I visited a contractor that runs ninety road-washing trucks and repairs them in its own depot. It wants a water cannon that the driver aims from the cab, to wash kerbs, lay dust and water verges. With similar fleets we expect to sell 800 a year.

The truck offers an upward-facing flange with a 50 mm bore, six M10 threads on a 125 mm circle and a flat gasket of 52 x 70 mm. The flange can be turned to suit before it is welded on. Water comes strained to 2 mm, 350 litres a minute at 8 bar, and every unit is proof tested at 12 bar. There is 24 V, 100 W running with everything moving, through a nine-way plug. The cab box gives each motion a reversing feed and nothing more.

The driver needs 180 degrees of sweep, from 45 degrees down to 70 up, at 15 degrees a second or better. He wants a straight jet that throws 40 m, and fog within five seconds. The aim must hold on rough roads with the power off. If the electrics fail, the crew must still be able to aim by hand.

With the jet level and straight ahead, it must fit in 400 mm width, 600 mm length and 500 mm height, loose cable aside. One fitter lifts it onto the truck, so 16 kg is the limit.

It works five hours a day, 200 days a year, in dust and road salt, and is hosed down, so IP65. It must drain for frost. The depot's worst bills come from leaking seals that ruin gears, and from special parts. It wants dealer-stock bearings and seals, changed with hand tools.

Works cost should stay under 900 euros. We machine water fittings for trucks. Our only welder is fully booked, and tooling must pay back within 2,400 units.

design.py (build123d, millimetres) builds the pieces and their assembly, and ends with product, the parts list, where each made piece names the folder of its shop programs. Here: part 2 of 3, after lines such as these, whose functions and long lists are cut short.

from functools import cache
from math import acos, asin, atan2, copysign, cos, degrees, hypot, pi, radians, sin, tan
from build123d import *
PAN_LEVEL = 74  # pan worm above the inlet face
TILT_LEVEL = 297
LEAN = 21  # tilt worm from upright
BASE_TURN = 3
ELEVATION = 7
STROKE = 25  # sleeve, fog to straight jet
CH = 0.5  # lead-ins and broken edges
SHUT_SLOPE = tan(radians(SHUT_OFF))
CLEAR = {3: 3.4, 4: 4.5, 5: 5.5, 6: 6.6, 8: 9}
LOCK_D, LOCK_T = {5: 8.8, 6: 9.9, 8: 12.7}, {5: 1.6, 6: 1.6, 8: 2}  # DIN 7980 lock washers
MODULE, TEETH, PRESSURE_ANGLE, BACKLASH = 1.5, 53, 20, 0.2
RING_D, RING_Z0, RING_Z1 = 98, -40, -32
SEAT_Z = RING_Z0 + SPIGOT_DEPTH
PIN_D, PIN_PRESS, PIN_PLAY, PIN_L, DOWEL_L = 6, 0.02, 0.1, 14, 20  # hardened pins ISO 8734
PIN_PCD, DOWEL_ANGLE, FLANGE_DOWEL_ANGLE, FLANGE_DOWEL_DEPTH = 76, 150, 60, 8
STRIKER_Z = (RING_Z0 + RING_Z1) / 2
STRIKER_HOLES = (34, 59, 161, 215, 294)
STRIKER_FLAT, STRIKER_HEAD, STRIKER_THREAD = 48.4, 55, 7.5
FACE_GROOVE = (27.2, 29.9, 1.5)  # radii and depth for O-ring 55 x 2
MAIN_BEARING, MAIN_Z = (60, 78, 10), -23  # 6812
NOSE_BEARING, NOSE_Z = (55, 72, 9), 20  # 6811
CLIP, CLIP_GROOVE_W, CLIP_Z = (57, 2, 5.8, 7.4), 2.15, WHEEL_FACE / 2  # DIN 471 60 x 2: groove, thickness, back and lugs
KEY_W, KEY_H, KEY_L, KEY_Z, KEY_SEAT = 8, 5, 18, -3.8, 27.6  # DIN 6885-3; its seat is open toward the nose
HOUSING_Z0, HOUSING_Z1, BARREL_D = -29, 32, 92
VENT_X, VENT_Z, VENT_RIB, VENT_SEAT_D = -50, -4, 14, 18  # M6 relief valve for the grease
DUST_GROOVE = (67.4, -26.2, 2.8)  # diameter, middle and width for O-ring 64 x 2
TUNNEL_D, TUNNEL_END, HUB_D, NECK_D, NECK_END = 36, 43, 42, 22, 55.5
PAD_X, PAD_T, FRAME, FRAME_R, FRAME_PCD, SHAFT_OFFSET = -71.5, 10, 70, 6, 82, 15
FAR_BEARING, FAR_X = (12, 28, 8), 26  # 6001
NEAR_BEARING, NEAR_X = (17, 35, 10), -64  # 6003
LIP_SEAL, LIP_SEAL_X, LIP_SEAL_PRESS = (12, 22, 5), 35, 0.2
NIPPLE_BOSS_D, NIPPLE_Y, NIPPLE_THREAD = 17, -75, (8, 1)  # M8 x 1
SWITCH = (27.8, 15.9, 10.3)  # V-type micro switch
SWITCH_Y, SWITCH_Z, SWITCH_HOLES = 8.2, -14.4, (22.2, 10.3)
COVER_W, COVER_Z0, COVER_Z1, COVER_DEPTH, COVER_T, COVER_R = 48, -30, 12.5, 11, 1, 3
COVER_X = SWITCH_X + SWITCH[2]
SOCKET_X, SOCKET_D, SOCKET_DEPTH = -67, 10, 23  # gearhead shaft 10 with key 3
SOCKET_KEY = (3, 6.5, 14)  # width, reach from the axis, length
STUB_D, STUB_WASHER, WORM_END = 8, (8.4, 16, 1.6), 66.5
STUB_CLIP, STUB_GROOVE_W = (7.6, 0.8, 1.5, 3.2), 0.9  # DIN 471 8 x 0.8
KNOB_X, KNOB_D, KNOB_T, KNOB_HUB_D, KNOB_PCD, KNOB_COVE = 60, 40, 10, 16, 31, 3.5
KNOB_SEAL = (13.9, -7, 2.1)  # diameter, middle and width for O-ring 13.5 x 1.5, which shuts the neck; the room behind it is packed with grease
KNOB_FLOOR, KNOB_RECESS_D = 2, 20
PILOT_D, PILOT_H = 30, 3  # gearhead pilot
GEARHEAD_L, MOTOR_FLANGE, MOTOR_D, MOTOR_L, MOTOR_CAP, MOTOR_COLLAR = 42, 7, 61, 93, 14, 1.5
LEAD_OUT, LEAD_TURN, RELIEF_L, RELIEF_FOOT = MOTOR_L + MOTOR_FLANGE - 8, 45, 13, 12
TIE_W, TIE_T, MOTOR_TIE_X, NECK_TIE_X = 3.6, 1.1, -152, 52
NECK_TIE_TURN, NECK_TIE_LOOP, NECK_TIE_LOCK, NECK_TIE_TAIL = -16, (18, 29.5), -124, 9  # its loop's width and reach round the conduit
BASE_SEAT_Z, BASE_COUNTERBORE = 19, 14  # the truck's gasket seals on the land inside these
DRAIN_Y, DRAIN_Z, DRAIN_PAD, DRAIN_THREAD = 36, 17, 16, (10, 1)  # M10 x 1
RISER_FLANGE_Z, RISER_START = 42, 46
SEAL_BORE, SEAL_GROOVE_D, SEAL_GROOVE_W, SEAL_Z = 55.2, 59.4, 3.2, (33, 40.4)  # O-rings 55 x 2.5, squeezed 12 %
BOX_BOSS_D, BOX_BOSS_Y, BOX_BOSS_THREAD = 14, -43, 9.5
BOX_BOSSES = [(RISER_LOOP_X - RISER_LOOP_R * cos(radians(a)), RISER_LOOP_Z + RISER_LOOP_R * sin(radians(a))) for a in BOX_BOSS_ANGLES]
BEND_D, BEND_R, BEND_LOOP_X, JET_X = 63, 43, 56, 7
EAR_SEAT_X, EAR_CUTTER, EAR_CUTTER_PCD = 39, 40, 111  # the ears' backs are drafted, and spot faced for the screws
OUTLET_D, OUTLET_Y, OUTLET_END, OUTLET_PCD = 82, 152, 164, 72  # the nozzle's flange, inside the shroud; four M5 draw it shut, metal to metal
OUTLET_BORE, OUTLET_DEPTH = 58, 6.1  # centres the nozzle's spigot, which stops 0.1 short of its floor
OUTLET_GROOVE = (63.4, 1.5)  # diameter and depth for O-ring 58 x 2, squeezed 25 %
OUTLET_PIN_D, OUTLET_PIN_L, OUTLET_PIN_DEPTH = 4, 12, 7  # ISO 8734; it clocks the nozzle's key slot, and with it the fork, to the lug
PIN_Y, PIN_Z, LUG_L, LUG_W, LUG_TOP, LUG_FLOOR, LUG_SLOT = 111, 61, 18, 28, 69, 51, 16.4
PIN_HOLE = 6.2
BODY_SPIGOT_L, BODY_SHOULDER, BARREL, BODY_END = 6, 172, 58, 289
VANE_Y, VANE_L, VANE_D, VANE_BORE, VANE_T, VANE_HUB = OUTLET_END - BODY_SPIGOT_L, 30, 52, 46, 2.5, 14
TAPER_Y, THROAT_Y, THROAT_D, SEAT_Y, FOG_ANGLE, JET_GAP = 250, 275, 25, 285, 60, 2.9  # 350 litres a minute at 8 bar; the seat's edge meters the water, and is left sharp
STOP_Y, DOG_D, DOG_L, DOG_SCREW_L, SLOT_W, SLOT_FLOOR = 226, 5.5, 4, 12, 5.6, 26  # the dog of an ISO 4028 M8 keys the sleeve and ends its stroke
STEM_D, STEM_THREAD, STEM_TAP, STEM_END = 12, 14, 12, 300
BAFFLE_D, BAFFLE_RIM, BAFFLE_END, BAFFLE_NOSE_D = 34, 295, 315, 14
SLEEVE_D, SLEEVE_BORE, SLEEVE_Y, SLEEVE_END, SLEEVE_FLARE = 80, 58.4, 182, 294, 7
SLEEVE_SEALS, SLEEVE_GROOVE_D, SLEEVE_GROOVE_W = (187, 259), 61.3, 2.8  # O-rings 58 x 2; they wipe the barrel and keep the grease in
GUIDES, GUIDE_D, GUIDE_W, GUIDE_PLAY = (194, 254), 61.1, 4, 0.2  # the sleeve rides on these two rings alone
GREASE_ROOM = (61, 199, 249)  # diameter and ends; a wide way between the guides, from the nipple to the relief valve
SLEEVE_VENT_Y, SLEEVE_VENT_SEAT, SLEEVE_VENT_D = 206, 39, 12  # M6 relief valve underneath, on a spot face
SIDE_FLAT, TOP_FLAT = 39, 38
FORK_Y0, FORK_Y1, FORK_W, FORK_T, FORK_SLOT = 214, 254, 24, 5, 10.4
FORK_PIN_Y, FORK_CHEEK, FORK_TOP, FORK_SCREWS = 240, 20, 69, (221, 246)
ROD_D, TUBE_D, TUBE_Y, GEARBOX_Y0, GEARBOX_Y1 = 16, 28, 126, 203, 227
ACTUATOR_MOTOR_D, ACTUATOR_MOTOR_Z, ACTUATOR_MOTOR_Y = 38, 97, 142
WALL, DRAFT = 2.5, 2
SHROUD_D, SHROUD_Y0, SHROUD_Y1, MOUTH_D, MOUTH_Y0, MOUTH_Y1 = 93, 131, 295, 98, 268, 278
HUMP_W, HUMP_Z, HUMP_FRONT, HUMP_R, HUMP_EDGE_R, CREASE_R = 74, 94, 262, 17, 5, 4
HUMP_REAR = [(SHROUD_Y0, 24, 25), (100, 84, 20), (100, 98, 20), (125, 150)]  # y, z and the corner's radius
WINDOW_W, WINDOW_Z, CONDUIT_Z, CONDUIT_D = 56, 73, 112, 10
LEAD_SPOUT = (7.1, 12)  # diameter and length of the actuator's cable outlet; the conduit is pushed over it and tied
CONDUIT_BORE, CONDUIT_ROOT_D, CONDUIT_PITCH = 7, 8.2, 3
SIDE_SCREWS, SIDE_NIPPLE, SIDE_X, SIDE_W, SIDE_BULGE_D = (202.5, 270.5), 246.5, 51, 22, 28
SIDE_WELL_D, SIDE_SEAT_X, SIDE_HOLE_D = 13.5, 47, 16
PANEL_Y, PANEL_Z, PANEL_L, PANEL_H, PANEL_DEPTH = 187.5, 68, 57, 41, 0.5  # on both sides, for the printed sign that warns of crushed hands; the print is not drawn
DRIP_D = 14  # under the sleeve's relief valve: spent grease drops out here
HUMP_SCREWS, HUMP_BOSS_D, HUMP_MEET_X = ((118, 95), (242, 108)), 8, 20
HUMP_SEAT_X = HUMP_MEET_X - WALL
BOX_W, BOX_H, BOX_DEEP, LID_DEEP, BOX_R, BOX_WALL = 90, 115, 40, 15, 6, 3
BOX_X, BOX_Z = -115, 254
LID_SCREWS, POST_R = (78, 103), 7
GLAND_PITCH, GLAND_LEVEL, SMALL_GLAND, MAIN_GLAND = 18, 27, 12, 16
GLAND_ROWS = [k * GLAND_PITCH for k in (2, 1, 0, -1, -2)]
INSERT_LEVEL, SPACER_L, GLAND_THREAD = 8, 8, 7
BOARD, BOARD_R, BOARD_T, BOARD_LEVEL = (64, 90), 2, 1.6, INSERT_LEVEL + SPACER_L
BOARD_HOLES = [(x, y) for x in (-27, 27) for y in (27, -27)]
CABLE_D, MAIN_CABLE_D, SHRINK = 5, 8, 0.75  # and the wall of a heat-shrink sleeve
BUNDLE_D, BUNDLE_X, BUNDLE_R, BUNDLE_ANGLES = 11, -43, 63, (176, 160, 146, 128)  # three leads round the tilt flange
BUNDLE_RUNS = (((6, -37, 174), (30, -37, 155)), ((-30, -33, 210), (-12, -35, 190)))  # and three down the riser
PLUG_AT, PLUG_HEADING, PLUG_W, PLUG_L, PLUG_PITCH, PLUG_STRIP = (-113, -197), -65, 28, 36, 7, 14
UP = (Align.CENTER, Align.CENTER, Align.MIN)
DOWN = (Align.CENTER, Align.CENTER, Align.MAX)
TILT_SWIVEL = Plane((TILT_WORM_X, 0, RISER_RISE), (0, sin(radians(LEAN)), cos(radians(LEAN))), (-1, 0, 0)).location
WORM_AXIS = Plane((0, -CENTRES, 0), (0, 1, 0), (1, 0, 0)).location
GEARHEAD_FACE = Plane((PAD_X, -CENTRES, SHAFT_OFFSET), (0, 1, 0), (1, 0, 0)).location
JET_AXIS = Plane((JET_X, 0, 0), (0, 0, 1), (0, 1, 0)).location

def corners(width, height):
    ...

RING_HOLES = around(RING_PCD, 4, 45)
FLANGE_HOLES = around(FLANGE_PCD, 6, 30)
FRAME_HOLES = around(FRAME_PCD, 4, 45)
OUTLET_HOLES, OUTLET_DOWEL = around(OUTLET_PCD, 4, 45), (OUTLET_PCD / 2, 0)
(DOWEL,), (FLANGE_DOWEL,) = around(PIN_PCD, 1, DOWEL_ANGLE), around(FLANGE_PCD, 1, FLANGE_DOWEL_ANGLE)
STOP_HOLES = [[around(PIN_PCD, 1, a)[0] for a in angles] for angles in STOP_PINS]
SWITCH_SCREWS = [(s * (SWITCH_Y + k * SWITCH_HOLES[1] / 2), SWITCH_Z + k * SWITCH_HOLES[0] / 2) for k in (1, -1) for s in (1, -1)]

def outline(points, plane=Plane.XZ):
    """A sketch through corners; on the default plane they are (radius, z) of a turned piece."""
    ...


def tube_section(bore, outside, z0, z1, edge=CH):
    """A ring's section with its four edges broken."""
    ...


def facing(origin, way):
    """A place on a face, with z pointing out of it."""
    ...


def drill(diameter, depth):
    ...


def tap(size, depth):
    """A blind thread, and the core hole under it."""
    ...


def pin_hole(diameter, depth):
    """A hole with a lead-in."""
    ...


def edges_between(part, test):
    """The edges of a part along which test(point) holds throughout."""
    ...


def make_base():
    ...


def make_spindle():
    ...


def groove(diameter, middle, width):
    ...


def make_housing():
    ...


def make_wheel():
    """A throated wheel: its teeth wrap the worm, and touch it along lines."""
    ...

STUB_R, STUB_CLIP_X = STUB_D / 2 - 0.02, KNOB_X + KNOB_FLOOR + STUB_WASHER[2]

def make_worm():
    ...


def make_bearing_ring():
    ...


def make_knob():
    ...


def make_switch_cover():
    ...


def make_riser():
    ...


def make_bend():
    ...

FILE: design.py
# ======== Nozzle. Its turned pieces have z along the jet from the tilt axis, x up and y to the right.
FOG_SLOPE = 1 / tan(radians(FOG_ANGLE))
BARREL_R = BARREL / 2 - 0.04
BODY_SPIGOT_R = OUTLET_BORE / 2 - 0.05
BODY_FRONT = [(BARREL_R - 1, BODY_END), (BARREL_R, BODY_END - 2.5), (BARREL_R, BODY_SHOULDER, 1.5), (OUTLET_D / 2 - CH, BODY_SHOULDER), (OUTLET_D / 2, BODY_SHOULDER - CH)]
BODY_REAR = [(OUTLET_D / 2, OUTLET_END + CH), (OUTLET_D / 2 - CH, OUTLET_END), (BODY_SPIGOT_R, OUTLET_END), (BODY_SPIGOT_R, VANE_Y + CH), (BODY_SPIGOT_R - CH, VANE_Y)]
BODY_INSIDE = [(VANE_D / 2 + CH, VANE_Y), (VANE_D / 2, VANE_Y + CH), (VANE_D / 2, VANE_Y + VANE_L),
               (VANE_BORE / 2, VANE_Y + VANE_L), (VANE_BORE / 2, TAPER_Y), (THROAT_D / 2, THROAT_Y), (THROAT_D / 2, SEAT_Y), (THROAT_D / 2 + (BODY_END - SEAT_Y) / FOG_SLOPE, BODY_END)]


def make_nozzle_body():
    with BuildPart() as body:
        revolve(outline(BODY_FRONT + BODY_REAR + BODY_INSIDE), Axis.Z)
        with Locations(*[(x, y, BODY_SHOULDER) for x, y in OUTLET_HOLES]):
            drill(CLEAR[5], BODY_SHOULDER - OUTLET_END)
        with Locations(facing((*OUTLET_DOWEL, OUTLET_END), (0, 0, -1))):
            pin_hole(OUTLET_PIN_D + PIN_PLAY, BODY_SHOULDER - OUTLET_END)
        with BuildSketch(Plane((-SLOT_FLOOR, 0, STOP_Y + STROKE / 2), (0, 0, 1), (-1, 0, 0))):
            SlotOverall(STROKE + DOG_D, SLOT_W)
        extrude(amount=BARREL / 2 - SLOT_FLOOR, mode=Mode.SUBTRACT)
    return body.part


def vane_windows():
    """The four ways between the vanes."""
    with BuildSketch() as windows:
        Circle(VANE_BORE / 2)
        Circle(VANE_HUB / 2, mode=Mode.SUBTRACT)
        with PolarLocations(0, 2, angular_range=180):
            Rectangle(VANE_D, VANE_T, mode=Mode.SUBTRACT)
        fillet(windows.vertices(), 1.5)
    return windows.sketch


VANE_PRESS = 0.04  # only against turning: a shoulder takes the thrust, and the bend shuts the ring in
VANE_EDGE = 0.2  # the rear edge is only broken, and leaves a face for the bend to hold


def make_vane_ring():
    r = (VANE_D + VANE_PRESS) / 2
    with BuildPart() as ring:
        revolve(outline([(8 / 2, 0), (r - VANE_EDGE, 0), (r, VANE_EDGE), (r, VANE_L - CH), (r - CH, VANE_L), (8 / 2, VANE_L)]), Axis.Z)
        extrude(vane_windows(), amount=VANE_L, mode=Mode.SUBTRACT)
    return ring.part


STEM_L, STEM_R = STEM_END - VANE_Y - VANE_L, STEM_D / 2 - 0.02
STEM_OUTSIDE = [(3.2, -STEM_THREAD), (4, 0.8 - STEM_THREAD), (4, -2.5), (3.1, -2.5), (3.1, 0), (STEM_R, 0), (STEM_R, STEM_L - CH), (STEM_R - CH, STEM_L)]
STEM_FLATS, STEM_FLATS_L = 10, 8  # at its tip, which stands out of the body


def make_stem():
    with BuildPart() as stem:
        revolve(outline([(0, -STEM_THREAD), *STEM_OUTSIDE, (0, STEM_L)]), Axis.Z)
        with Locations((0, 0, STEM_L)), GridLocations(0, STEM_FLATS + 4, 1, 2):
            Box(STEM_D, 4, STEM_FLATS_L, align=DOWN, mode=Mode.SUBTRACT)
        with Locations((0, 0, STEM_L)):
            tap(6, STEM_TAP)
    return stem.part


def baffle_cone(r):
    return r, SEAT_Y + JET_GAP / sin(radians(FOG_ANGLE)) + (r - THROAT_D / 2) * FOG_SLOPE


BAFFLE_OUTSIDE = [baffle_cone(STEM_D / 2 + 1.5), baffle_cone(BAFFLE_D / 2), (BAFFLE_D / 2, BAFFLE_RIM - 1), (BAFFLE_D / 2 - 1, BAFFLE_RIM), (BAFFLE_NOSE_D / 2 + 3, BAFFLE_RIM + 2, 3), (BAFFLE_NOSE_D / 2, BAFFLE_END)]
BAFFLE_Y = BAFFLE_OUTSIDE[0][1]


def make_baffle():
    with BuildPart() as baffle:
        revolve(outline([*BAFFLE_OUTSIDE, (CLEAR[6] / 2, BAFFLE_END), (CLEAR[6] / 2, STEM_END), (STEM_D / 2, STEM_END), (STEM_D / 2, BAFFLE_Y + CH), (STEM_D / 2 + CH, BAFFLE_Y)]), Axis.Z)
    return baffle.part


SLEEVE_OUTSIDE = [(SLEEVE_D / 2 - 1, SLEEVE_Y), (SLEEVE_D / 2, SLEEVE_Y + 1), (SLEEVE_D / 2, SLEEVE_END - 1), (SLEEVE_D / 2 - 1, SLEEVE_END)]
SLEEVE_INSIDE = [(SLEEVE_BORE / 2 + SLEEVE_FLARE, SLEEVE_END), (SLEEVE_BORE / 2, SLEEVE_END - SLEEVE_FLARE), (SLEEVE_BORE / 2, SLEEVE_Y + 1), (SLEEVE_BORE / 2 + 1, SLEEVE_Y)]


def make_sleeve():
    length, wall = SLEEVE_END - SLEEVE_Y, (SLEEVE_D - BARREL) / 2
    with BuildPart() as sleeve:
        revolve(outline(SLEEVE_OUTSIDE + SLEEVE_INSIDE), Axis.Z)
        for z in SLEEVE_SEALS:
            groove(SLEEVE_GROOVE_D, z, SLEEVE_GROOVE_W)
        for z in GUIDES:
            groove(GUIDE_D, z, GUIDE_W + GUIDE_PLAY)
        room, start, end = GREASE_ROOM
        groove(room, (start + end) / 2, end - start)
        with Locations((TOP_FLAT + 2, 0, SLEEVE_Y)):
            Box(4, SLEEVE_D, length, align=UP, mode=Mode.SUBTRACT)
        with Locations((0, 0, SLEEVE_Y)), GridLocations(0, 2 * SIDE_FLAT + 4, 1, 2):
            Box(SLEEVE_D, 4, length, align=UP, mode=Mode.SUBTRACT)
        with Locations(*[facing((0, s * SIDE_FLAT, z), (0, s, 0)) for s in (1, -1) for z in SIDE_SCREWS], *[facing((TOP_FLAT, 0, z), (1, 0, 0)) for z in FORK_SCREWS]):
            drill(5, wall + 1)
        with Locations(facing((0, SIDE_FLAT, SIDE_NIPPLE), (0, 1, 0))):
            drill(NIPPLE_THREAD[0], wall + 1)
        with Locations(facing((-SLEEVE_D / 2, 0, STOP_Y), (-1, 0, 0))):
            drill(8, wall + 1)
        with Locations(facing((-SLEEVE_VENT_SEAT, 0, SLEEVE_VENT_Y), (-1, 0, 0))):
            Cylinder(SLEEVE_VENT_D / 2, 2, align=UP, mode=Mode.SUBTRACT)
            drill(6, wall)
    return sleeve.part


FORK_L, FORK_H = FORK_Y1 - FORK_Y0, FORK_TOP - TOP_FLAT


def make_fork():
    with BuildPart() as fork:
        Box(FORK_W, FORK_L, FORK_T, align=(Align.CENTER, Align.MIN, Align.MIN))
        with Locations((0, FORK_PIN_Y - FORK_Y0, 0)):
            Box(FORK_W, FORK_CHEEK, FORK_H, align=UP)
        with Locations((0, FORK_PIN_Y - FORK_Y0, FORK_T)):
            Box(FORK_SLOT, FORK_L, FORK_H, align=UP, mode=Mode.SUBTRACT)
        with Locations(*[(0, y - FORK_Y0) for y in FORK_SCREWS]):
            Hole(CLEAR[5] / 2)
        with Locations(facing((0, FORK_PIN_Y - FORK_Y0, PIN_Z - TOP_FLAT), (1, 0, 0))):
            Hole(PIN_HOLE / 2)
    return fork.part


# ======== Shroud. The right half is drawn, on x > 0; the left half is its mirror image with other holes.
@cache
def shroud_form(inset):
    """Half of the shroud as a solid, its skin moved in by inset."""
    half, slope = HUMP_W / 2 - inset, tan(radians(DRAFT))
    barrel, mouth, end = SHROUD_D / 2 - inset, MOUTH_D / 2 - inset, SHROUD_Y1 + 2 * inset
    start = HUMP_REAR[1][0] - 20
    with BuildSketch(Plane.YZ) as side:
        add(outline([(SHROUD_Y0, -MOUTH_D), *HUMP_REAR, (2 * SHROUD_Y1, HUMP_REAR[3][1]), (2 * SHROUD_Y1, -MOUTH_D)], Plane.XY))
        if inset:
            offset(amount=-inset, kind=Kind.INTERSECTION)
    with BuildPart() as form:
        plan = outline([(0, start), (half, start), (half, HUMP_FRONT - inset - slope * half, HUMP_R - inset), (0, HUMP_FRONT - inset)], Plane.XY.offset(HUMP_Z))
        extrude(plan, amount=HUMP_Z, dir=(0, 0, -1))
        revolve(plan, Axis((0, 0, HUMP_Z), (0, -1, 0)), 90)
        revolve(outline([(0, start), (barrel, start), (barrel, MOUTH_Y0, 8), (mouth, MOUTH_Y1, 8), (mouth, end), (0, end)], Plane.XY.rotated((0, 90, 0))), Axis((0, 0, 0), (0, -1, 0)), 180)
        fillet(edges_between(form.part, lambda p: abs(Vector(p.X, p.Z).length - barrel) < 0.01 and 20 < p.Z and p.Y < HUMP_FRONT + 0.1).filter_by(lambda e: (e @ 0.5).X > 1 and (e @ 0.5).Y > start + 1), CREASE_R + inset)
        extrude(side.sketch, amount=MOUTH_D / 2 + 5, dir=(1, 0, 0), taper=DRAFT, mode=Mode.INTERSECT)
        rear = form.faces().filter_by(lambda f: f.normal_at().Y < -0.7)
        fillet([e for e in rear.edges() if (e @ 0.5).X > 0.1 and sum(e in f.edges() for f in rear) == 1], HUMP_EDGE_R - inset)
    return form.part


def side_pad(inset):
    """The outline of the raised strip on the shroud's side, at its top."""
    with BuildSketch(Plane.YZ.offset(SIDE_X - inset)) as pad:
        with Locations((sum(SIDE_SCREWS) / 2, 0)):
            SlotCenterToCenter(SIDE_SCREWS[1] - SIDE_SCREWS[0], SIDE_W - 2 * inset)
        with Locations((SIDE_NIPPLE, 0)):
            Circle(SIDE_BULGE_D / 2 - inset)
        if not inset:
            fillet(pad.vertices().filter_by(lambda v: abs(abs(v.X - SIDE_NIPPLE) - 8) < 2), 5)
    return pad.sketch


def pin(at, d0, d1, x0, x1, mode):
    """A round, drafted feature along x, of diameter d0 at x0 and d1 at x1."""
    with Locations(facing((x0, *at), (1, 0, 0))):
        Cone(d0 / 2, d1 / 2, x1 - x0, align=UP, mode=mode)


@cache
def shroud_room():
    """What the shroud's half encloses, with its openings."""
    start = HUMP_REAR[1][0] - 10
    with BuildPart() as room:
        add(shroud_form(WALL))
        window = [(0, 0), (WINDOW_W / 2, 0), (WINDOW_W / 2, WINDOW_Z, 6), (0, WINDOW_Z + WINDOW_W / 2 * SHUT_SLOPE)]
        extrude(outline(window, Plane.XZ.offset(-start)), amount=SHROUD_Y0 + 10 - start, dir=(0, 1, 0))
        with Locations(facing((0, start, 0), (0, 1, 0))):
            Cylinder(SHROUD_D / 2 - WALL - 1.5, SHROUD_Y0 + 10 - start, align=UP)
        with Locations(facing((0, start, CONDUIT_Z), (0, 1, 0))):
            Cylinder(CONDUIT_D / 2 + CH, 25, align=UP)
        with Locations((0, SLEEVE_VENT_Y, -SLEEVE_D / 2)):
            Cylinder(DRIP_D / 2, 4 * WALL, align=DOWN)
        extrude(side_pad(WALL), amount=10, dir=(-1, 0, 0), taper=-3)
        split(bisect_by=Plane.YZ)
    return room.part


def shroud_half(right):
    with BuildPart() as half:
        add(shroud_form(0))
        with BuildPart(mode=Mode.PRIVATE) as pad:
            extrude(side_pad(0), amount=9, dir=(-1, 0, 0), taper=-6)
            fillet(pad.edges().group_by(Axis.X)[-1], 2)
        add(pad.part)
        add(shroud_room(), mode=Mode.SUBTRACT)
        for y in SIDE_SCREWS:
            pin((y, 0), 9.5, 10, SIDE_FLAT, SIDE_SEAT_X, Mode.ADD)
            pin((y, 0), SIDE_W - 3.6, SIDE_W - 3.2, SIDE_SEAT_X - 2, SIDE_X - 1, Mode.ADD)
            pin((y, 0), SIDE_WELL_D, SIDE_WELL_D + 0.4, SIDE_SEAT_X, SIDE_X + 1, Mode.SUBTRACT)
            pin((y, 0), CLEAR[5], CLEAR[5] + 0.3, SIDE_FLAT, SIDE_SEAT_X, Mode.SUBTRACT)
        for y, z in HUMP_SCREWS:
            inside = ((HUMP_W / 2 - WALL) ** 2 - (z - HUMP_Z) ** 2) ** 0.5
            with BuildPart(mode=Mode.PRIVATE) as boss:
                if right:
                    pin((y, z), HUMP_BOSS_D - 0.2, HUMP_BOSS_D + 0.2, HUMP_MEET_X, HUMP_W / 2, Mode.ADD)
                else:
                    pin((y, z), HUMP_BOSS_D + 3.4, HUMP_BOSS_D + 4.8, -HUMP_MEET_X, HUMP_W / 2, Mode.ADD)
                with Locations(facing((0, y - HUMP_R, HUMP_Z), (0, 1, 0))):
                    Cylinder((HUMP_W - WALL) / 2, 2 * HUMP_R, align=UP, mode=Mode.INTERSECT)
            add(boss.part)
            if right:
                pin((y, z), 3.2, 2.9, HUMP_MEET_X, inside, Mode.SUBTRACT)
            else:
                pin((y, z), 4.3, 4.4, -HUMP_MEET_X, -HUMP_SEAT_X, Mode.SUBTRACT)
                pin((y, z), HUMP_BOSS_D, HUMP_BOSS_D + 1.4, -HUMP_SEAT_X, HUMP_W / 2 + 1, Mode.SUBTRACT)
        if right:
            pin((SIDE_NIPPLE, 0), SIDE_HOLE_D, SIDE_HOLE_D + 0.4, SIDE_X - 5, SIDE_X + 1, Mode.SUBTRACT)
        with BuildSketch(Plane.YZ.offset(HUMP_W / 2 - PANEL_DEPTH)):
            with Locations((PANEL_Y, PANEL_Z)):
                RectangleRounded(PANEL_L, PANEL_H, 6)
        extrude(amount=2 * PANEL_DEPTH, mode=Mode.SUBTRACT)
    return half.part


def make_shroud_right():
    with BuildPart() as shroud:
        add(shroud_half(True))
    return shroud.part


def make_shroud_left():
    with BuildPart() as shroud:
        mirror(shroud_half(False), about=Plane.YZ)
    return shroud.part


def make_board():
    with BuildPart() as board:
        with BuildSketch():
            RectangleRounded(*BOARD, BOARD_R)
            with Locations(*BOARD_HOLES):
                Circle(3.2 / 2, mode=Mode.SUBTRACT)
        extrude(amount=BOARD_T)
    return board.part


# ======== Bought parts
def hexagon(flats, z0, z1):
    """A hexagon with its corners turned off."""
    corner = flats / 2 / cos(pi / 6)
    with BuildPart(mode=Mode.PRIVATE) as body:
        with BuildSketch(Plane.XY.offset(z0)):
            RegularPolygon(flats / 2, 6, major_radius=False)
        extrude(amount=z1 - z0)
        revolve(outline([(0, z0), (flats / 2 - 0.1, z0), (corner + 0.1, z0 + flats / 20), (corner + 0.1, z1 - flats / 20), (flats / 2 - 0.1, z1), (0, z1)]), Axis.Z, mode=Mode.INTERSECT)
    return body.part


def make_screw(kind, size, length):
    """ISO 4762 cap, ISO 7380 button, ISO 7045 pan, ISO 4017 hexagon or tapping screw."""
    across, high, key = {"cap": {5: (8.5, 5, 4), 6: (10, 6, 5), 8: (13, 8, 6)}, "button": {5: (9.5, 2.75, 3), 6: (10.5, 3.3, 4)}, "hexagon": {5: (8, 3.5, 0)},
                         "pan": {3: (5.6, 2.4, 3), 4: (8, 3.1, 4.4), 5: (9.5, 3.7, 4.9)}, "tapping": {3.9: (7.5, 3, 4.2)}}[kind][size]
    r, tip = across / 2, 0.8 * size if kind == "tapping" else 0.12 * size
    with BuildPart() as screw:
        revolve(outline([(0, -length), (size / 2 - min(tip, 0.4 * size), -length), (size / 2, tip - length), (size / 2, 0), (0, 0)]), Axis.Z)
        if kind == "hexagon":
            add(hexagon(across, 0, high))
        elif kind == "cap":
            revolve(outline([(0, 0), (r, 0), (r, 0.9 * high), (0.9 * r, high), (0, high)]), Axis.Z)
        else:
            revolve(outline([(0, 0), (r, 0), (r, 0.55 * high, 0.3 * high), (0.55 * r, high), (0, high)]), Axis.Z)
        with BuildSketch(Plane.XY.offset(high)):
            if kind in ("cap", "button"):
                RegularPolygon(key / 2, 6, major_radius=False)
            else:
                with PolarLocations(0, 2, angular_range=180):
                    Rectangle(key or 1, size / 4)
        if key:
            extrude(amount=-0.55 * high, mode=Mode.SUBTRACT)
    return screw.part


def make_nut(size, flats, high, collar=0):
    with BuildPart() as nut:
        add(hexagon(flats, 0, high))
        if collar:
            revolve(outline([(0, high), (0.47 * flats, high), (0.47 * flats, high + collar, 0.8), (0, high + collar)]), Axis.Z)
        Hole(size / 2)
    return nut.part


def make_ring(bore, outside, high, edge=0.3):
    """A washer, gasket or ring of a bearing."""
    with BuildPart() as ring:
        revolve(outline(tube_section(bore, outside, 0, high, edge)), Axis.Z)
    return ring.part


def make_lock_washer(size):  # drawn pressed flat and without its split
    return make_ring(size + 0.1, LOCK_D[size], LOCK_T[size], 0.2)


def make_bearing(size):
    """Inner ring, and outer ring with the balls and their cage."""
    bore, outside, width = size
    race, rim = bore + 0.32 * (outside - bore), outside - 0.32 * (outside - bore)
    with BuildPart() as outer:
        add(make_ring(race + 0.1, outside, width))
        with Locations((0, 0, 0), (0, 0, width)):
            Cylinder(rim / 2, 2 * CH, mode=Mode.SUBTRACT)
    return make_ring(bore, race, width), outer.part


def make_o_ring(bore, cord):
    with BuildPart() as ring:
        Torus((bore + cord) / 2, cord / 2)
    return ring.part


def make_lip_seal():
    lip, outside, high = LIP_SEAL[0] / 2 - 0.15, (LIP_SEAL[1] + LIP_SEAL_PRESS) / 2, LIP_SEAL[2]
    with BuildPart() as seal:
        revolve(outline([(outside, 0), (outside, high), (lip + 1, high), (lip, 1.5), (lip + 1, 0.5), (lip + 2, 0.5), (lip + 2, high - 1.2), (outside - 1.2, high - 1.2), (outside - 1.2, 0)]), Axis.Z)
    return seal.part


def make_circlip(bore, thickness, back, lug):  # as it sits in its groove
    r = bore / 2
    with BuildPart() as clip:
        with BuildSketch():
            with Locations((back / 4, 0)):
                Circle(r + 0.75 * back)
            with Locations((-r - lug, 0)):
                RectangleRounded(1.5 * lug, 2.4 * lug, lug / 3, align=(Align.MIN, Align.CENTER))
                Rectangle(2 * lug, 0.4 * lug, align=(Align.MIN, Align.CENTER), mode=Mode.SUBTRACT)
            Circle(r, mode=Mode.SUBTRACT)
            with Locations((-r - lug / 2, 0)), GridLocations(0, 1.4 * lug, 1, 2):
                Circle(lug / 5, mode=Mode.SUBTRACT)
        extrude(amount=thickness)
    return clip.part


def make_pin(length, diameter=PIN_D):
    with BuildPart() as dowel:
        Cylinder(diameter / 2, length, align=UP)
        chamfer(dowel.edges().filter_by(GeomType.CIRCLE), CH)
    return dowel.part


def make_dog_screw():  # its tip is z = 0
    with BuildPart() as screw:
        revolve(outline([(0, 0), (DOG_D / 2 - 0.3, 0), (DOG_D / 2, 0.3), (DOG_D / 2, DOG_L), (4, DOG_L + 1), (4, DOG_SCREW_L - CH), (4 - CH, DOG_SCREW_L), (0, DOG_SCREW_L)]), Axis.Z)
        with BuildSketch(Plane.XY.offset(DOG_SCREW_L)):
            RegularPolygon(4 / 2, 6, major_radius=False)
        extrude(amount=-5, mode=Mode.SUBTRACT)
    return screw.part


def make_guide_ring():
    with BuildPart() as ring:
        revolve(outline(tube_section(BARREL, GUIDE_D, -GUIDE_W / 2, GUIDE_W / 2, 0.3)), Axis.Z, 357)
    return ring.part


def make_key():
    with BuildPart() as key:
        with BuildSketch(Plane.YZ):
            SlotOverall(KEY_L - 0.1, KEY_W - 0.02, rotation=90)
        extrude(amount=KEY_H)
    return key.part


def make_gearhead():
    """70 mm spur gearhead; its face is z = 0."""
    with BuildPart() as head:
        with BuildSketch():
            RectangleRounded(FRAME, FRAME, FRAME_R - 1)
        extrude(amount=-GEARHEAD_L)
        chamfer(head.edges().filter_by(Axis.Z, reverse=True), 0.4)
        with BuildSketch(Plane.XY.offset(-GEARHEAD_L)):
            Rectangle(FRAME - 6, FRAME - 6)
            with Locations(*FRAME_HOLES):
                Circle(6, mode=Mode.SUBTRACT)
        extrude(amount=GEARHEAD_L - 6, mode=Mode.SUBTRACT)
        with Locations((0, -SHAFT_OFFSET, PILOT_H)):
            Cylinder(PILOT_D / 2, PILOT_H + 20, align=DOWN)
            Hole(SOCKET_D / 2 + 0.03)
        with Locations(*FRAME_HOLES):
            Hole(CLEAR[5] / 2)
    return head.part

def make_gearhead_shaft():  # with its last wheel and its key
    start, r = SOCKET_X - PAD_X, SOCKET_D / 2 - 0.01
    with BuildPart() as shaft:
        revolve(outline([(0, -28), (15, -28), (15, -17.1), (r, -17.1), (r, PILOT_H + 0.1), (7, PILOT_H + 0.1), (7, PILOT_H + 1), (r, PILOT_H + 1), (r, 24.5), (r - CH, 25), (0, 25)]), Axis.Z)
        with Locations((0, 0, start + 1)):
            Box(SOCKET_KEY[1] - 0.3, SOCKET_KEY[0] - 0.02, SOCKET_KEY[2] - 2, align=(Align.MIN, Align.CENTER, Align.MIN))
    return shaft.part


MOTOR_END = -MOTOR_FLANGE - MOTOR_L
MOTOR_LEAD = Rot(0, 0, LEAD_TURN) * facing((0, -MOTOR_D / 2, -LEAD_OUT), (0, -1, 0))


def make_motor():
    """Can, magnets and end caps; the flange's face is z = 0."""
    r, joint, collar = MOTOR_D / 2, MOTOR_END + MOTOR_CAP, -MOTOR_FLANGE - MOTOR_COLLAR
    with BuildPart() as motor:
        with BuildSketch():
            RectangleRounded(FRAME, FRAME, FRAME_R - 1)
        extrude(amount=-MOTOR_FLANGE)
        chamfer(motor.edges().group_by(Axis.Z)[-1], 0.6)
        fillet(motor.edges().group_by(Axis.Z)[0], 1.5)
        revolve(outline([(0, -MOTOR_FLANGE), (r + 0.5, -MOTOR_FLANGE), (r + 0.5, collar), (r - 0.3, collar), (r, collar - 0.3), (r, joint + 0.3), (r - 0.3, joint), (r, joint - 0.3), (r, MOTOR_END, 1),
                         (14, MOTOR_END), (14, MOTOR_END - 1.4), (13.5, MOTOR_END - 1.7), (14, MOTOR_END - 2), (14, MOTOR_END - 4, 1),
                         (6, MOTOR_END - 4), (6, MOTOR_END - 3.5), (0, MOTOR_END - 3.5)]), Axis.Z)
        revolve(outline([(0, 0), (4.03, 0), (4.03, -8), (28, -8), (28, -20), (21.5, -20), (21.5, -72), (28, -72), (28, MOTOR_END + 3), (4.03, MOTOR_END + 3), (4.03, MOTOR_END - 1.1), (0, MOTOR_END - 1.1)]), Axis.Z, mode=Mode.SUBTRACT)
        with Locations((0, 0, MOTOR_END)), GridLocations(MOTOR_D, 0, 2, 1):
            Box(4, 11, 8, align=UP, mode=Mode.SUBTRACT)
        with Locations(*FRAME_HOLES):
            Hole(CLEAR[5] / 2)
        with Locations(MOTOR_LEAD):
            drill(7, 4)
    return motor.part


def make_armature():
    with BuildPart() as armature:
        revolve(outline([(0, 13), (4, 13), (4, -8.1), (6, -8.1), (6, -12), (18, -12, 4), (18, -22), (21, -22), (21, -70), (18, -70), (18, -79, 4), (8, -79), (8, -90), (4, -90), (4, MOTOR_END - 1), (0, MOTOR_END - 1)]), Axis.Z)
    return armature.part


def make_pinion():
    return make_ring(8, 12, 12.5)


def make_strain_relief():
    bore = CABLE_D / 2 + 0.1
    with BuildPart() as relief:
        ribs = [p for k in range(1, 4) for p in ((5.5 - k / 3, 3 * k), (3.6, 3 * k), (3.6, 3 * k + 1.2), (5.5 - k / 3, 3 * k + 1.2))]
        revolve(outline([(bore, -5), (3.3, -5), (4.2, -2.9), (3.5, -2.9), (3.5, 0), (5.5, 0), *ribs, (4.2, RELIEF_L), (bore, RELIEF_L)]), Axis.Z)
        with BuildSketch():
            RectangleRounded(RELIEF_FOOT, RELIEF_FOOT, 1.5)
            Circle(bore + 1, mode=Mode.SUBTRACT)
        extrude(amount=2.5)
    return relief.part


def make_tie(diameter, cable):
    """A cable tie round a part of that diameter, and round the cable that lies on its -y side."""
    def loop(grow):
        r, small, reach = diameter / 2 + grow, cable / 2 + 0.3 + grow, (diameter + cable) / 2 + 0.3
        with BuildSketch() as held:
            Circle(r)
            if cable:
                down = (r - small) / reach
                across = (1 - down ** 2) ** 0.5
                with Locations((0, -reach)):
                    Circle(small)
                Polygon((-r * across, -r * down), (-small * across, -reach - small * down), (small * across, -reach - small * down), (r * across, -r * down), align=None)
        return held.sketch

    with BuildPart() as tie:
        extrude(loop(TIE_T), amount=TIE_W / 2, both=True)
        with Locations((0, -diameter / 2 - cable - 3)):
            Box(5, 5, 6)
        extrude(loop(0), amount=TIE_W, both=True, mode=Mode.SUBTRACT)
    return tie.part


def make_neck_tie():
    """A cable tie round the worm's neck, and round the conduit that passes on its +y side."""
    def loop(grow):
        r, half, reach = NECK_D / 2 + grow, NECK_TIE_LOOP[0] / 2 + grow, NECK_TIE_LOOP[1] + grow
        with BuildSketch() as held:
            Circle(r)
            add(outline([(r, 0), (half, reach, CONDUIT_D / 2 + grow), (-half, reach, CONDUIT_D / 2 + grow), (-r, 0)], Plane.XY))
        return held.sketch

    with BuildPart() as tie:
        extrude(loop(TIE_T), amount=TIE_W / 2, both=True)
        with PolarLocations(NECK_D / 2 + 3, 1, NECK_TIE_LOCK):
            Box(5, 5, 6)
            Box(NECK_TIE_TAIL, TIE_T, TIE_W, align=(Align.MIN, Align.CENTER, Align.CENTER))
        extrude(loop(0), amount=TIE_W, both=True, mode=Mode.SUBTRACT)
    return tie.part


def make_conduit(points):
    """A stretch of corrugated conduit."""
    rib = make_ring(CONDUIT_BORE + 0.6, CONDUIT_D, 0.6 * CONDUIT_PITCH, 0.25)
    with BuildPart() as conduit:
        with BuildLine() as centre:
            FilletPolyline(points, radius=3 * CABLE_D)
        path = centre.wire()
        with BuildSketch(Plane(path @ 0, z_dir=path % 0)):
            Circle(CONDUIT_ROOT_D / 2)
            Circle(CONDUIT_BORE / 2, mode=Mode.SUBTRACT)
        sweep(path=path)
        count = round(path.length / CONDUIT_PITCH)
        with Locations(*[facing(path @ t, path % t) for t in ((k + 0.2) / count for k in range(count))]):
            add(rib)
    return conduit.part


def make_plug_cap():
    skirt = KNOB_RECESS_D / 2 - 0.02
    with BuildPart() as cap:
        revolve(outline([(0, -2.5), (skirt - 1.2, -2.5), (skirt - 1.2, -6), (skirt - 0.3, -6), (skirt + 0.35, -4.6), (skirt + 0.35, -4.1), (skirt, -4.1), (skirt, 0), (11.5, 0), (11.5, 4, 1), (0, 4)]), Axis.Z)
        with BuildSketch(Plane.XY.offset(4)):
            RegularPolygon(4, 6, major_radius=False)
        extrude(amount=-5, mode=Mode.SUBTRACT)
        with PolarLocations(11.5, 40):
            Cylinder(0.4, 4, align=UP, mode=Mode.SUBTRACT)
    return cap.part


def make_nipple():
    with BuildPart() as nipple:
        revolve(outline([(0, -5.5), (4, -5.5), (4, 0), (3.5, 0), (3.5, 4.5), (2.3, 5.5), (2.3, 7), (3.25, 8.3, 1.2), (2.2, 11), (1, 11), (1, 10.5), (0, 10.8)]), Axis.Z)
        add(hexagon(10, 0, 3.5))
    return nipple.part


def make_relief_valve():
    with BuildPart() as valve:
        revolve(outline([(0, -5.5), (3, -5.5), (3, 0), (2.5, 0), (2.5, 5), (3.2, 5), (3.2, 6.5, 1), (0, 6.5)]), Axis.Z)
        add(hexagon(8, 0, 3.5))
    return valve.part


def make_drain_valve():
    with BuildPart() as valve:
        revolve(outline([(0, -8), (5, -8), (5, 0), (3, 0), (3, 6), (6, 6), (6, 9.5, 1), (1.5, 9.5), (1.5, 5), (0, 5)]), Axis.Z)
        add(hexagon(13, 0, 4))
    return valve.part


TAB_PITCH, TAB_L = 4.5, 9
SWITCH_PINS = [(k * SWITCH_HOLES[1] / 2, k * SWITCH_HOLES[0] / 2) for k in (1, -1)]
LEVER_ROOT, LEVER_TIP, LEVER_W, LEVER_T = (SWITCH[1] / 2, 9), (13, -24.5), 4.3, 0.4
LEVER_KNEE = (14, -12)  # the leaf is bowed out under the cover, so that it gives 8.7 at the striker before it meets its switch


def make_switch():
    """Changeover micro switch, its lever on the +x side and its tabs toward +y."""
    with BuildPart() as switch:
        with BuildSketch():
            RectangleRounded(SWITCH[1], SWITCH[0], 2.5)
            with Locations(*SWITCH_PINS):
                Circle(3.1 / 2, mode=Mode.SUBTRACT)
        extrude(amount=SWITCH[2] / 2, both=True)
        with Locations((0, SWITCH[0] / 2)), GridLocations(TAB_PITCH, 0, 3, 1):
            Box(0.8, TAB_L, 4.8, align=(Align.CENTER, Align.MIN, Align.CENTER))
    return switch.part


def make_switch_lever():
    (x0, y0), (x1, y1), (x2, y2) = LEVER_ROOT, LEVER_KNEE, LEVER_TIP
    with BuildPart() as lever:
        leaf = [(x0, y0), (x0 + 1.2, y0), (x1, y1), (x2, y2), (x2 + LEVER_T, y2), (x1 + LEVER_T, y1), (x0 + 1.2 + LEVER_T, y0 + LEVER_T), (x0, y0 + LEVER_T)]
        extrude(outline(leaf, Plane.XY), amount=LEVER_W / 2, both=True)
    return lever.part


def make_actuator():
    """Case of the linear actuator; origin on its rod's axis at the fork's pin, y along the jet."""
    motor_z, y = ACTUATOR_MOTOR_Z - PIN_Z, lambda station: station - FORK_PIN_Y
    with BuildPart() as case:
        with BuildSketch(Plane.XZ.offset(-y(GEARBOX_Y1))):
            Circle(TUBE_D / 2)
            with Locations((0, motor_z)):
                Circle(ACTUATOR_MOTOR_D / 2 + 2)
            Polygon((-TUBE_D / 2 + 0.3, -2.7), (TUBE_D / 2 - 0.3, -2.7), (ACTUATOR_MOTOR_D / 2 + 1.6, motor_z - 4), (-ACTUATOR_MOTOR_D / 2 - 1.6, motor_z - 4), align=None)
        extrude(amount=GEARBOX_Y1 - GEARBOX_Y0)
        with Locations(facing((0, y(GEARBOX_Y0), motor_z), (0, -1, 0))):
            Cylinder(ACTUATOR_MOTOR_D / 2, GEARBOX_Y0 - ACTUATOR_MOTOR_Y, align=UP)
        with Locations(facing((0, y(ACTUATOR_MOTOR_Y), CONDUIT_Z - PIN_Z), (0, -1, 0))):
            Cylinder(LEAD_SPOUT[0] / 2, LEAD_SPOUT[1], align=UP)
            Cylinder(CABLE_D / 2 + 0.1, LEAD_SPOUT[1], align=UP, mode=Mode.SUBTRACT)
        with Locations(facing((0, y(GEARBOX_Y0), 0), (0, -1, 0))):
            Cylinder(TUBE_D / 2 - 1, GEARBOX_Y0 - TUBE_Y, align=UP)
            Cylinder(ROD_D / 2 + 0.05, GEARBOX_Y0 - TUBE_Y, align=UP, mode=Mode.SUBTRACT)
        with BuildSketch(Plane.YZ):
            Circle(ROD_D / 2)
            Rectangle(FORK_PIN_Y - GEARBOX_Y1, ROD_D, align=(Align.MAX, Align.CENTER))
            Circle(PIN_HOLE / 2, mode=Mode.SUBTRACT)
        extrude(amount=FORK_SLOT / 2 - 0.2, both=True)
    return case.part


def make_actuator_rod():
    with BuildPart() as rod:
        with Locations(facing((0, -ROD_D / 2, 0), (0, 1, 0))):
            Cylinder(ROD_D / 2, GEARBOX_Y0 - PIN_Y + ROD_D / 2 - 1, align=UP)
        with Locations(facing((0, 0, 0), (1, 0, 0))):
            Hole(PIN_HOLE / 2)
    return rod.part


def box_room(grow=0):
    """The inside of the junction box, with its corner posts."""
    with BuildSketch() as room:
        Rectangle(BOX_W - 2 * (BOX_WALL - grow), BOX_H - 2 * (BOX_WALL - grow))
        with Locations(*corners(BOX_W, BOX_H)):
            RectangleRounded(BOX_W - LID_SCREWS[0] + 2 * (POST_R - grow), BOX_H - LID_SCREWS[1] + 2 * (POST_R - grow), POST_R - grow, mode=Mode.SUBTRACT)
    return room.sketch


def lid_seal(inner, outer):
    with BuildSketch() as band:
        add(box_room(outer))
        add(box_room(inner), mode=Mode.SUBTRACT)
    return band.sketch


BOX_FIXINGS = [(x - BOX_X, z + PAN_LEVEL - BOX_Z) for x, z in BOX_BOSSES]
GLANDS = [Plane((s * BOX_W / 2, y, GLAND_LEVEL), (0, 0, 1), (s, 0, 0)).location for s, rows in ((-1, GLAND_ROWS), (1, GLAND_ROWS[:2])) for y in rows]
BOTTOM_GLAND = Plane((0, -BOX_H / 2, GLAND_LEVEL), (1, 0, 0), (0, -1, 0)).location


def make_box():
    with BuildPart() as box:
        with BuildSketch():
            RectangleRounded(BOX_W, BOX_H, BOX_R)
        extrude(amount=BOX_DEEP)
        with Locations((0, 0, BOX_WALL)):
            add(extrude(box_room(), amount=BOX_DEEP, mode=Mode.PRIVATE), mode=Mode.SUBTRACT)
        with Locations(*BOARD_HOLES):
            Cylinder(4, INSERT_LEVEL, align=UP)
        with Locations(*[(x, y, INSERT_LEVEL) for x, y in BOARD_HOLES]):
            drill(3, 6)
        with Locations(*[(x, y, BOX_DEEP) for x, y in corners(*LID_SCREWS)]):
            drill(4, 12)
        with Locations(*[(x, y, BOX_WALL) for x, y in BOX_FIXINGS]):
            drill(CLEAR[5], BOX_WALL)
        with Locations(*GLANDS):
            drill(SMALL_GLAND + 0.2, BOX_WALL)
        with Locations(BOTTOM_GLAND):
            drill(MAIN_GLAND + 0.2, BOX_WALL)
    return box.part


LID_SEAT = 11


def make_lid():
    with BuildPart() as lid:
        with BuildSketch():
            RectangleRounded(BOX_W, BOX_H, BOX_R)
        extrude(amount=LID_DEEP)
        fillet(lid.edges().group_by(Axis.Z)[-1], 1.2)
        chamfer(lid.edges().group_by(Axis.Z)[0], 0.4)
        extrude(box_room(), amount=LID_DEEP - BOX_WALL, mode=Mode.SUBTRACT)
        extrude(lid_seal(0.5, 2.3), amount=1.4, mode=Mode.SUBTRACT)
        with Locations(*[(x, y, LID_DEEP) for x, y in corners(*LID_SCREWS)]):
            drill(8.4, LID_DEEP - LID_SEAT)
            drill(CLEAR[4], LID_DEEP)
    return lid.part


def make_lid_gasket():
    with BuildPart() as gasket:
        extrude(lid_seal(0.75, 2.05), amount=1.7)
    return gasket.part


def make_gland(size, cable):
    flats, bore = size + 2, cable / 2 + 0.1
    with BuildPart() as gland:
        revolve(outline([(0, -GLAND_THREAD), (size / 2, -GLAND_THREAD), (size / 2, 6), (flats / 2 - 0.2, 6), (flats / 2 - 0.2, 16, 3), (0, 16)]), Axis.Z)
        add(hexagon(flats, 0, 3.5))
        add(hexagon(flats, 7.5, 12))
        Hole(bore)
    return gland.part


def make_spacer():
    with BuildPart() as spacer:
        add(hexagon(5.5, 0, SPACER_L))
        Cylinder(3 / 2, 5, align=DOWN)
        with Locations((0, 0, SPACER_L)):
            drill(3, 6)
    return spacer.part


def make_plug():
    """Nine-way sealed plug, along z from its wire seals."""
    with BuildPart() as plug:
        with BuildSketch(Plane.XY.offset(10)):
            RectangleRounded(PLUG_W, PLUG_W, 6)
        extrude(amount=PLUG_L - 10)
        with GridLocations(PLUG_PITCH, PLUG_PITCH, 3, 3):
            Cylinder(3.7, 10, align=UP)
        with Locations((0, 0, PLUG_L)):
            with GridLocations(PLUG_PITCH, PLUG_PITCH, 3, 3):
                drill(3.5, 14)
        with Locations((0, PLUG_W / 2, 12)):
            Box(12, 8, 20, align=UP)
        with Locations((0, 0, 12)), GridLocations(PLUG_W, 0, 2, 1):
            Box(5, 4, 22, align=UP)
    return plug.part


# ======== Cables, as the corners of the ways that they follow
def along(place, *points):
    return [tuple((place * Pos(p)).position) for p in points]


def cable(diameter, *runs, finish="black rubber"):
    """runs: (body, corners). The cable starts and ends at the outer corners, and touches each leg between them at its middle."""
    way = [(body, Vector(p)) for body, points in runs for p in points]
    legs = list(zip(way, way[1:]))
    spots = [(legs[0][0], *legs[0]), *(((a[0], (a[1] + b[1]) / 2), a, b) for a, b in legs[1:-1]), (legs[-1][1], *legs[-1])]
    return {"d": diameter, "finish": finish,
            "through": [[body, [round(v, 2) for v in p], [round(v, 3) for v in (b[1] - a[1]).normalized()]] for (body, p), a, b in spots]}


def sleeved(lead, first, last):
    """A lead and the heat-shrink sleeve on a stretch of it."""
    return lead, {**lead, "d": lead["d"] + 2 * SHRINK, "through": lead["through"][first:last]}


if __name__ == "__main__":
    PAN = Pos(0, 0, PAN_LEVEL)
    TILT = PAN * TILT_SWIVEL
    SWIVELS = (PAN, TILT)
    SPINDLE_TURNS = (BASE_TURN, 270 - LEAN - ELEVATION)
    WORM_TURNS = [-TEETH * ((turn + 90) % (360 / TEETH)) for turn in SPINDLE_TURNS]
    SPINDLES = [swivel * Rot(0, 0, turn) for swivel, turn in zip(SWIVELS, SPINDLE_TURNS)]
    TUNNELS = [swivel * WORM_AXIS for swivel in SWIVELS]
    WORMS = [tunnel * Rot(0, 0, turn) for tunnel, turn in zip(TUNNELS, WORM_TURNS)]
    KNOBS = [worm * Pos(0, 0, KNOB_X) for worm in WORMS]
    HEADS = [swivel * GEARHEAD_FACE for swivel in SWIVELS]
    MOTORS = [head * Pos(0, 0, -GEARHEAD_L) * Rot(0, 0, turn) for head, turn in zip(HEADS, (-90, 0))]
    RELIEFS = [motor * MOTOR_LEAD for motor in MOTORS]
    COVERS = [swivel * Plane((COVER_X, 0, 0), (0, 1, 0), (1, 0, 0)).location for swivel in SWIVELS]
    SWITCHES = [cover * Pos(side * SWITCH_Y, SWITCH_Z, -SWITCH[2] / 2) * Rot(0, 90 - 90 * side, 0) for cover in COVERS for side in (1, -1)]
    STRIKERS = [spindle * Rot(0, 0, STRIKER_HOLES[k]) * facing((0, 0, STRIKER_Z), (1, 0, 0)) for spindle, holes in zip(SPINDLES, ((1, 2), (0, 3))) for k in holes]
    BASE = Rot(0, 0, BASE_TURN)
    ARM = Pos(0, 0, TILT_LEVEL) * Rot(ELEVATION, 0, 0)
    JET = ARM * JET_AXIS
    SHROUD = ARM * Pos(JET_X, 0, 0)
    PINS = [(SHROUD * Pos(0, y, PIN_Z) * Rot(0, 90, 0), width / 2) for y, width in ((PIN_Y, LUG_W), (FORK_PIN_Y, FORK_W))]
    BOX = Plane((BOX_X, BOX_BOSS_Y, BOX_Z), (1, 0, 0), (0, -1, 0)).location
    PLUG = Plane((*PLUG_AT, PLUG_W / 2), (-sin(radians(PLUG_HEADING)), cos(radians(PLUG_HEADING)), 0), (cos(radians(PLUG_HEADING)), sin(radians(PLUG_HEADING)), 0)).location
    TILT_RUN = [(BUNDLE_X, BUNDLE_R * cos(radians(a)), TILT_LEVEL + BUNDLE_R * sin(radians(a))) for a in BUNDLE_ANGLES]
    BUNDLE_TIES = [Plane((Vector(a) + Vector(b)) / 2, side, Vector(b) - Vector(a)).location for (a, b), side in ((TILT_RUN[:2], (1, 0, 0)), (TILT_RUN[2:], (1, 0, 0)), *((run, (0, 1, 0)) for run in BUNDLE_RUNS))]
    CONDUIT_TIE = SHROUD * Plane((0, ACTUATOR_MOTOR_Y - LEAD_SPOUT[1] / 2, CONDUIT_Z), (0, 0, 1), (0, 1, 0)).location
    INSIDE = Pos(0, 0, -BOX_WALL) * Rot(180, 0, 0)
    SPINDLE_SEATS = [BASE * facing((x, y, BASE_SEAT_Z), (0, 0, -1)) for x, y in RING_HOLES] + [ARM * facing((EAR_SEAT_X, y, z), (1, 0, 0)) for y, z in RING_HOLES]
    FLANGE_SEATS = [at * Pos(x, y, RISER_FLANGE_Z) for at in SWIVELS for x, y in FLANGE_HOLES]
    MOTOR_SEATS = [at * Pos(x, y, -MOTOR_FLANGE) * Rot(180, 0, 0) for at in MOTORS for x, y in FRAME_HOLES]
    NUT_SEATS = [at * Pos(x, y, PAD_T) for at in HEADS for x, y in FRAME_HOLES]
    NOZZLE_SEATS = [JET * Pos(x, y, BODY_SHOULDER) for x, y in OUTLET_HOLES]

    spindle, housing, wheel, worm, knob, cover, bearing_ring = make_spindle(), make_housing(), make_wheel(), make_worm(), make_knob(), make_switch_cover(), make_bearing_ring()
    main_rings, nose_rings, far_rings, near_rings = (make_bearing(size) for size in (MAIN_BEARING, NOSE_BEARING, FAR_BEARING, NEAR_BEARING))
    key, lip_seal, nipple, plug_cap, switch, lever = make_key(), make_lip_seal(), make_nipple(), make_plug_cap(), make_switch(), make_switch_lever()
    gearhead, gearhead_shaft, pinion, motor, armature, relief = make_gearhead(), make_gearhead_shaft(), make_pinion(), make_motor(), make_armature(), make_strain_relief()
    short_pin, long_pin, wheel_clip, knob_clip, vent, guide_ring = make_pin(PIN_L), make_pin(DOWEL_L), make_circlip(*CLIP), make_circlip(*STUB_CLIP), make_relief_valve(), make_guide_ring()
    face_ring, dust_ring, water_ring, sleeve_ring, knob_ring = make_o_ring(55, 2), make_o_ring(64, 2), make_o_ring(55, 2.5), make_o_ring(58, 2), make_o_ring(13.5, 1.5)
    m8, m6, m5, m5_long, m3_long = make_screw("cap", 8, 25), make_screw("cap", 6, 20), make_screw("cap", 5, 20), make_screw("cap", 5, 70), make_screw("pan", 3, 16)
    m5_button, m6_button, m5_pan, m4_pan, m3_pan = make_screw("button", 5, 12), make_screw("button", 6, 40), make_screw("pan", 5, 16), make_screw("pan", 4, 20), make_screw("pan", 3, 6)
    striker, tapping = make_screw("hexagon", 5, 12), make_screw("tapping", 3.9, 13)
    m5_nut, thin_nut, nylon_nut, seal_washer, knob_washer = make_nut(5, 8, 4.7), make_nut(5, 8, 2.5), make_nut(6, 10, 5.2, 1.8), make_ring(5, 10, 1, 0.1), make_ring(*STUB_WASHER, 0.1)
    m5_lock, m6_lock, m8_lock = (make_lock_washer(size) for size in (5, 6, 8))
    gland, gland_nut, spacer, bundle_tie = make_gland(SMALL_GLAND, CABLE_D), make_nut(SMALL_GLAND, 15, 3), make_spacer(), make_tie(BUNDLE_D, 0)

    assembly = Compound(children=[
        BASE * make_base(),  # Base-1
        BASE * facing((0, DRAIN_Y, DRAIN_Z), (0, 1, 0)) * make_drain_valve(),  # Drain valve-1
        *[at * spindle for at in SPINDLES],  # Spindle
        *[at * Pos(*DOWEL, RING_Z1 - DOWEL_L) * long_pin for at in SPINDLES],  # Spindle dowel
        *[at * Pos(x, y, RING_Z0) * short_pin for at, holes in zip(SPINDLES, STOP_HOLES) for x, y in holes],  # Stop pin
        *[at * Pos(0, 0, SEAT_Z + FACE_GROOVE[2] / 2) * face_ring for at in SPINDLES],  # Face ring
        *[at * m8_lock for at in SPINDLE_SEATS],  # Spindle washer
        *[at * Pos(0, 0, LOCK_T[8]) * m8 for at in SPINDLE_SEATS],  # Spindle screw
        *[at * Pos(0, 0, STRIKER_HEAD) * striker for at in STRIKERS],  # Striker
        *[at * Pos(0, 0, STRIKER_FLAT) * thin_nut for at in STRIKERS],  # Striker nut
        *[at * Pos(KEY_SEAT, 0, KEY_Z) * key for at in SPINDLES],  # Key
        *[at * wheel for at in SPINDLES],  # Worm wheel
        *[at * Pos(0, 0, CLIP_Z) * wheel_clip for at in SPINDLES],  # Wheel clip
        *[at * Pos(0, 0, MAIN_Z) * main_rings[0] for at in SWIVELS],  # Main bearing inner
        *[at * Pos(0, 0, MAIN_Z) * main_rings[1] for at in SWIVELS],  # Main bearing outer
        *[at * Pos(0, 0, NOSE_Z) * nose_rings[0] for at in SWIVELS],  # Nose bearing inner
        *[at * Pos(0, 0, NOSE_Z) * nose_rings[1] for at in SWIVELS],  # Nose bearing outer
        *[at * housing for at in SWIVELS],  # Worm housing
        *[at * Pos(*FLANGE_DOWEL, HOUSING_Z1 - FLANGE_DOWEL_DEPTH) * short_pin for at in SWIVELS],  # Flange dowel
        *[at * facing((VENT_X, 0, VENT_Z), (-1, 0, 0)) * vent for at in SWIVELS],  # Relief valve
        *[at * Pos(0, 0, DUST_GROOVE[1]) * dust_ring for at in SWIVELS],  # Dust ring
        *[at * Pos(0, 0, z) * water_ring for at in SWIVELS for z in SEAL_Z],  # Water ring
        *[at * worm for at in WORMS],  # Worm
        *[at * Pos(0, 0, FAR_X) * far_rings[0] for at in TUNNELS],  # Far bearing inner
        *[at * Pos(0, 0, FAR_X) * far_rings[1] for at in TUNNELS],  # Far bearing outer
        *[at * Pos(0, 0, NEAR_X) * near_rings[0] for at in TUNNELS],  # Near bearing inner
        *[at * Pos(0, 0, NEAR_X) * near_rings[1] for at in TUNNELS],  # Near bearing outer
        *[at * Pos(0, 0, LIP_SEAL_X) * lip_seal for at in TUNNELS],  # Lip seal
        *[at * Pos(0, 0, PAD_X) * bearing_ring for at in TUNNELS],  # Bearing ring
        *[at * knob for at in KNOBS],  # Knob
        *[at * Pos(0, 0, KNOB_SEAL[1]) * knob_ring for at in KNOBS],  # Knob ring
        *[at * Pos(0, 0, KNOB_FLOOR) * knob_washer for at in KNOBS],  # Knob washer
        *[at * Pos(0, 0, STUB_CLIP_X) * knob_clip for at in WORMS],  # Knob clip
        *[at * Pos(0, 0, KNOB_T) * plug_cap for at in KNOBS],  # Yellow plug
        *[at * facing((0, NIPPLE_Y, 0), (0, -1, 0)) * nipple for at in SWIVELS],  # Grease nipple
        *[at * gearhead for at in HEADS],  # Gearhead
        *[at * Pos(0, 0, PAD_X) * gearhead_shaft for at in WORMS],  # Gearhead shaft
        *[at * motor for at in MOTORS],  # Motor
        *[at * armature for at in MOTORS],  # Armature
        *[at * Pos(0, 0, 1) * pinion for at in MOTORS],  # Gearhead pinion
        *[at * relief for at in RELIEFS],  # Strain relief
        *[at * m5_lock for at in MOTOR_SEATS + NUT_SEATS],  # Motor washer
        *[at * Pos(0, 0, LOCK_T[5]) * m5_long for at in MOTOR_SEATS],  # Motor screw
        *[at * Pos(0, 0, LOCK_T[5]) * m5_nut for at in NUT_SEATS],  # Motor nut
        *[at * switch for at in SWITCHES],  # Limit switch
        *[at * lever for at in SWITCHES],  # Switch lever
        *[at * cover for at in COVERS],  # Switch cover
        *[at * Pos(x, y, COVER_T) * m3_long for at in COVERS for x, y in SWITCH_SCREWS],  # Switch screw
        PAN * make_riser(),  # Riser-1
        *[at * m6_lock for at in FLANGE_SEATS],  # Flange washer
        *[at * Pos(0, 0, LOCK_T[6]) * m6 for at in FLANGE_SEATS],  # Flange screw
        ARM * make_bend(),  # Return bend-1
        JET * Pos(*OUTLET_DOWEL, OUTLET_END - OUTLET_PIN_DEPTH) * make_pin(OUTLET_PIN_L, OUTLET_PIN_D),  # Nozzle dowel-1
        JET * Pos(0, 0, OUTLET_END - OUTLET_GROOVE[1] / 2) * sleeve_ring,  # Nozzle ring-1
        JET * make_nozzle_body(),  # Nozzle body-1
        *[at * m5_lock for at in NOZZLE_SEATS],  # Nozzle washer
        *[at * Pos(0, 0, LOCK_T[5]) * m5 for at in NOZZLE_SEATS],  # Nozzle screw
        JET * Pos(0, 0, VANE_Y) * make_vane_ring(),  # Vane ring-1
        JET * Pos(0, 0, VANE_Y + VANE_L) * make_stem(),  # Stem-1
        JET * make_baffle(),  # Baffle-1
        JET * Pos(0, 0, BAFFLE_END) * make_screw("cap", 6, 25),  # Baffle screw-1
        JET * make_sleeve(),  # Sleeve-1
        *[JET * Pos(0, 0, z) * sleeve_ring for z in SLEEVE_SEALS],  # Sleeve ring
        *[JET * Pos(0, 0, z) * guide_ring for z in GUIDES],  # Guide ring
        JET * facing((-SLOT_FLOOR - 0.3, 0, STOP_Y), (-1, 0, 0)) * make_dog_screw(),  # Stop screw-1
        JET * facing((0, SIDE_FLAT, SIDE_NIPPLE), (0, 1, 0)) * nipple,  # Grease nipple-3
        JET * facing((-SLEEVE_VENT_SEAT, 0, SLEEVE_VENT_Y), (-1, 0, 0)) * vent,  # Relief valve-3
        SHROUD * Pos(0, FORK_Y0, TOP_FLAT) * make_fork(),  # Fork-1
        *[SHROUD * Pos(0, y, TOP_FLAT + FORK_T) * m5_button for y in FORK_SCREWS],  # Fork screw
        SHROUD * Pos(0, FORK_PIN_Y, PIN_Z) * make_actuator(),  # Actuator-1
        SHROUD * Pos(0, PIN_Y, PIN_Z) * make_actuator_rod(),  # Actuator rod-1
        *[at * Pos(0, 0, half) * m6_button for at, half in PINS],  # Pivot screw
        *[at * Pos(0, 0, -half) * Rot(180, 0, 0) * nylon_nut for at, half in PINS],  # Pivot nut
        SHROUD * make_shroud_right(),  # Shroud right-1
        SHROUD * make_shroud_left(),  # Shroud left-1
        *[SHROUD * facing((s * SIDE_SEAT_X, y, 0), (s, 0, 0)) * m5_pan for s in (1, -1) for y in SIDE_SCREWS],  # Shroud screw
        *[SHROUD * facing((HUMP_SEAT_X, y, z), (-1, 0, 0)) * tapping for y, z in HUMP_SCREWS],  # Hump screw
        BOX * make_box(),  # Junction box-1
        *[BOX * Pos(x, y, BOX_WALL) * seal_washer for x, y in BOX_FIXINGS],  # Box washer
        *[BOX * Pos(x, y, BOX_WALL + 1) * m5_button for x, y in BOX_FIXINGS],  # Box screw
        *[BOX * at * gland for at in GLANDS],  # Gland
        *[BOX * at * INSIDE * gland_nut for at in GLANDS],  # Gland nut
        BOX * BOTTOM_GLAND * make_gland(MAIN_GLAND, MAIN_CABLE_D),  # Main gland-1
        BOX * BOTTOM_GLAND * INSIDE * make_nut(MAIN_GLAND, 19, 3),  # Main gland nut-1
        *[BOX * Pos(x, y, INSERT_LEVEL) * spacer for x, y in BOARD_HOLES],  # Spacer
        BOX * Pos(0, 0, BOARD_LEVEL) * make_board(),  # Terminal board-1
        *[BOX * Pos(x, y, BOARD_LEVEL + BOARD_T) * m3_pan for x, y in BOARD_HOLES],  # Board screw
        BOX * Pos(0, 0, BOX_DEEP - 0.15) * make_lid_gasket(),  # Lid gasket-1
        BOX * Pos(0, 0, BOX_DEEP) * make_lid(),  # Lid-1
        *[BOX * Pos(x, y, BOX_DEEP + LID_SEAT) * m4_pan for x, y in corners(*LID_SCREWS)],  # Lid screw
        HEADS[0] * Pos(0, 0, MOTOR_TIE_X - PAD_X) * make_tie(MOTOR_D, CABLE_D),  # Motor tie-1
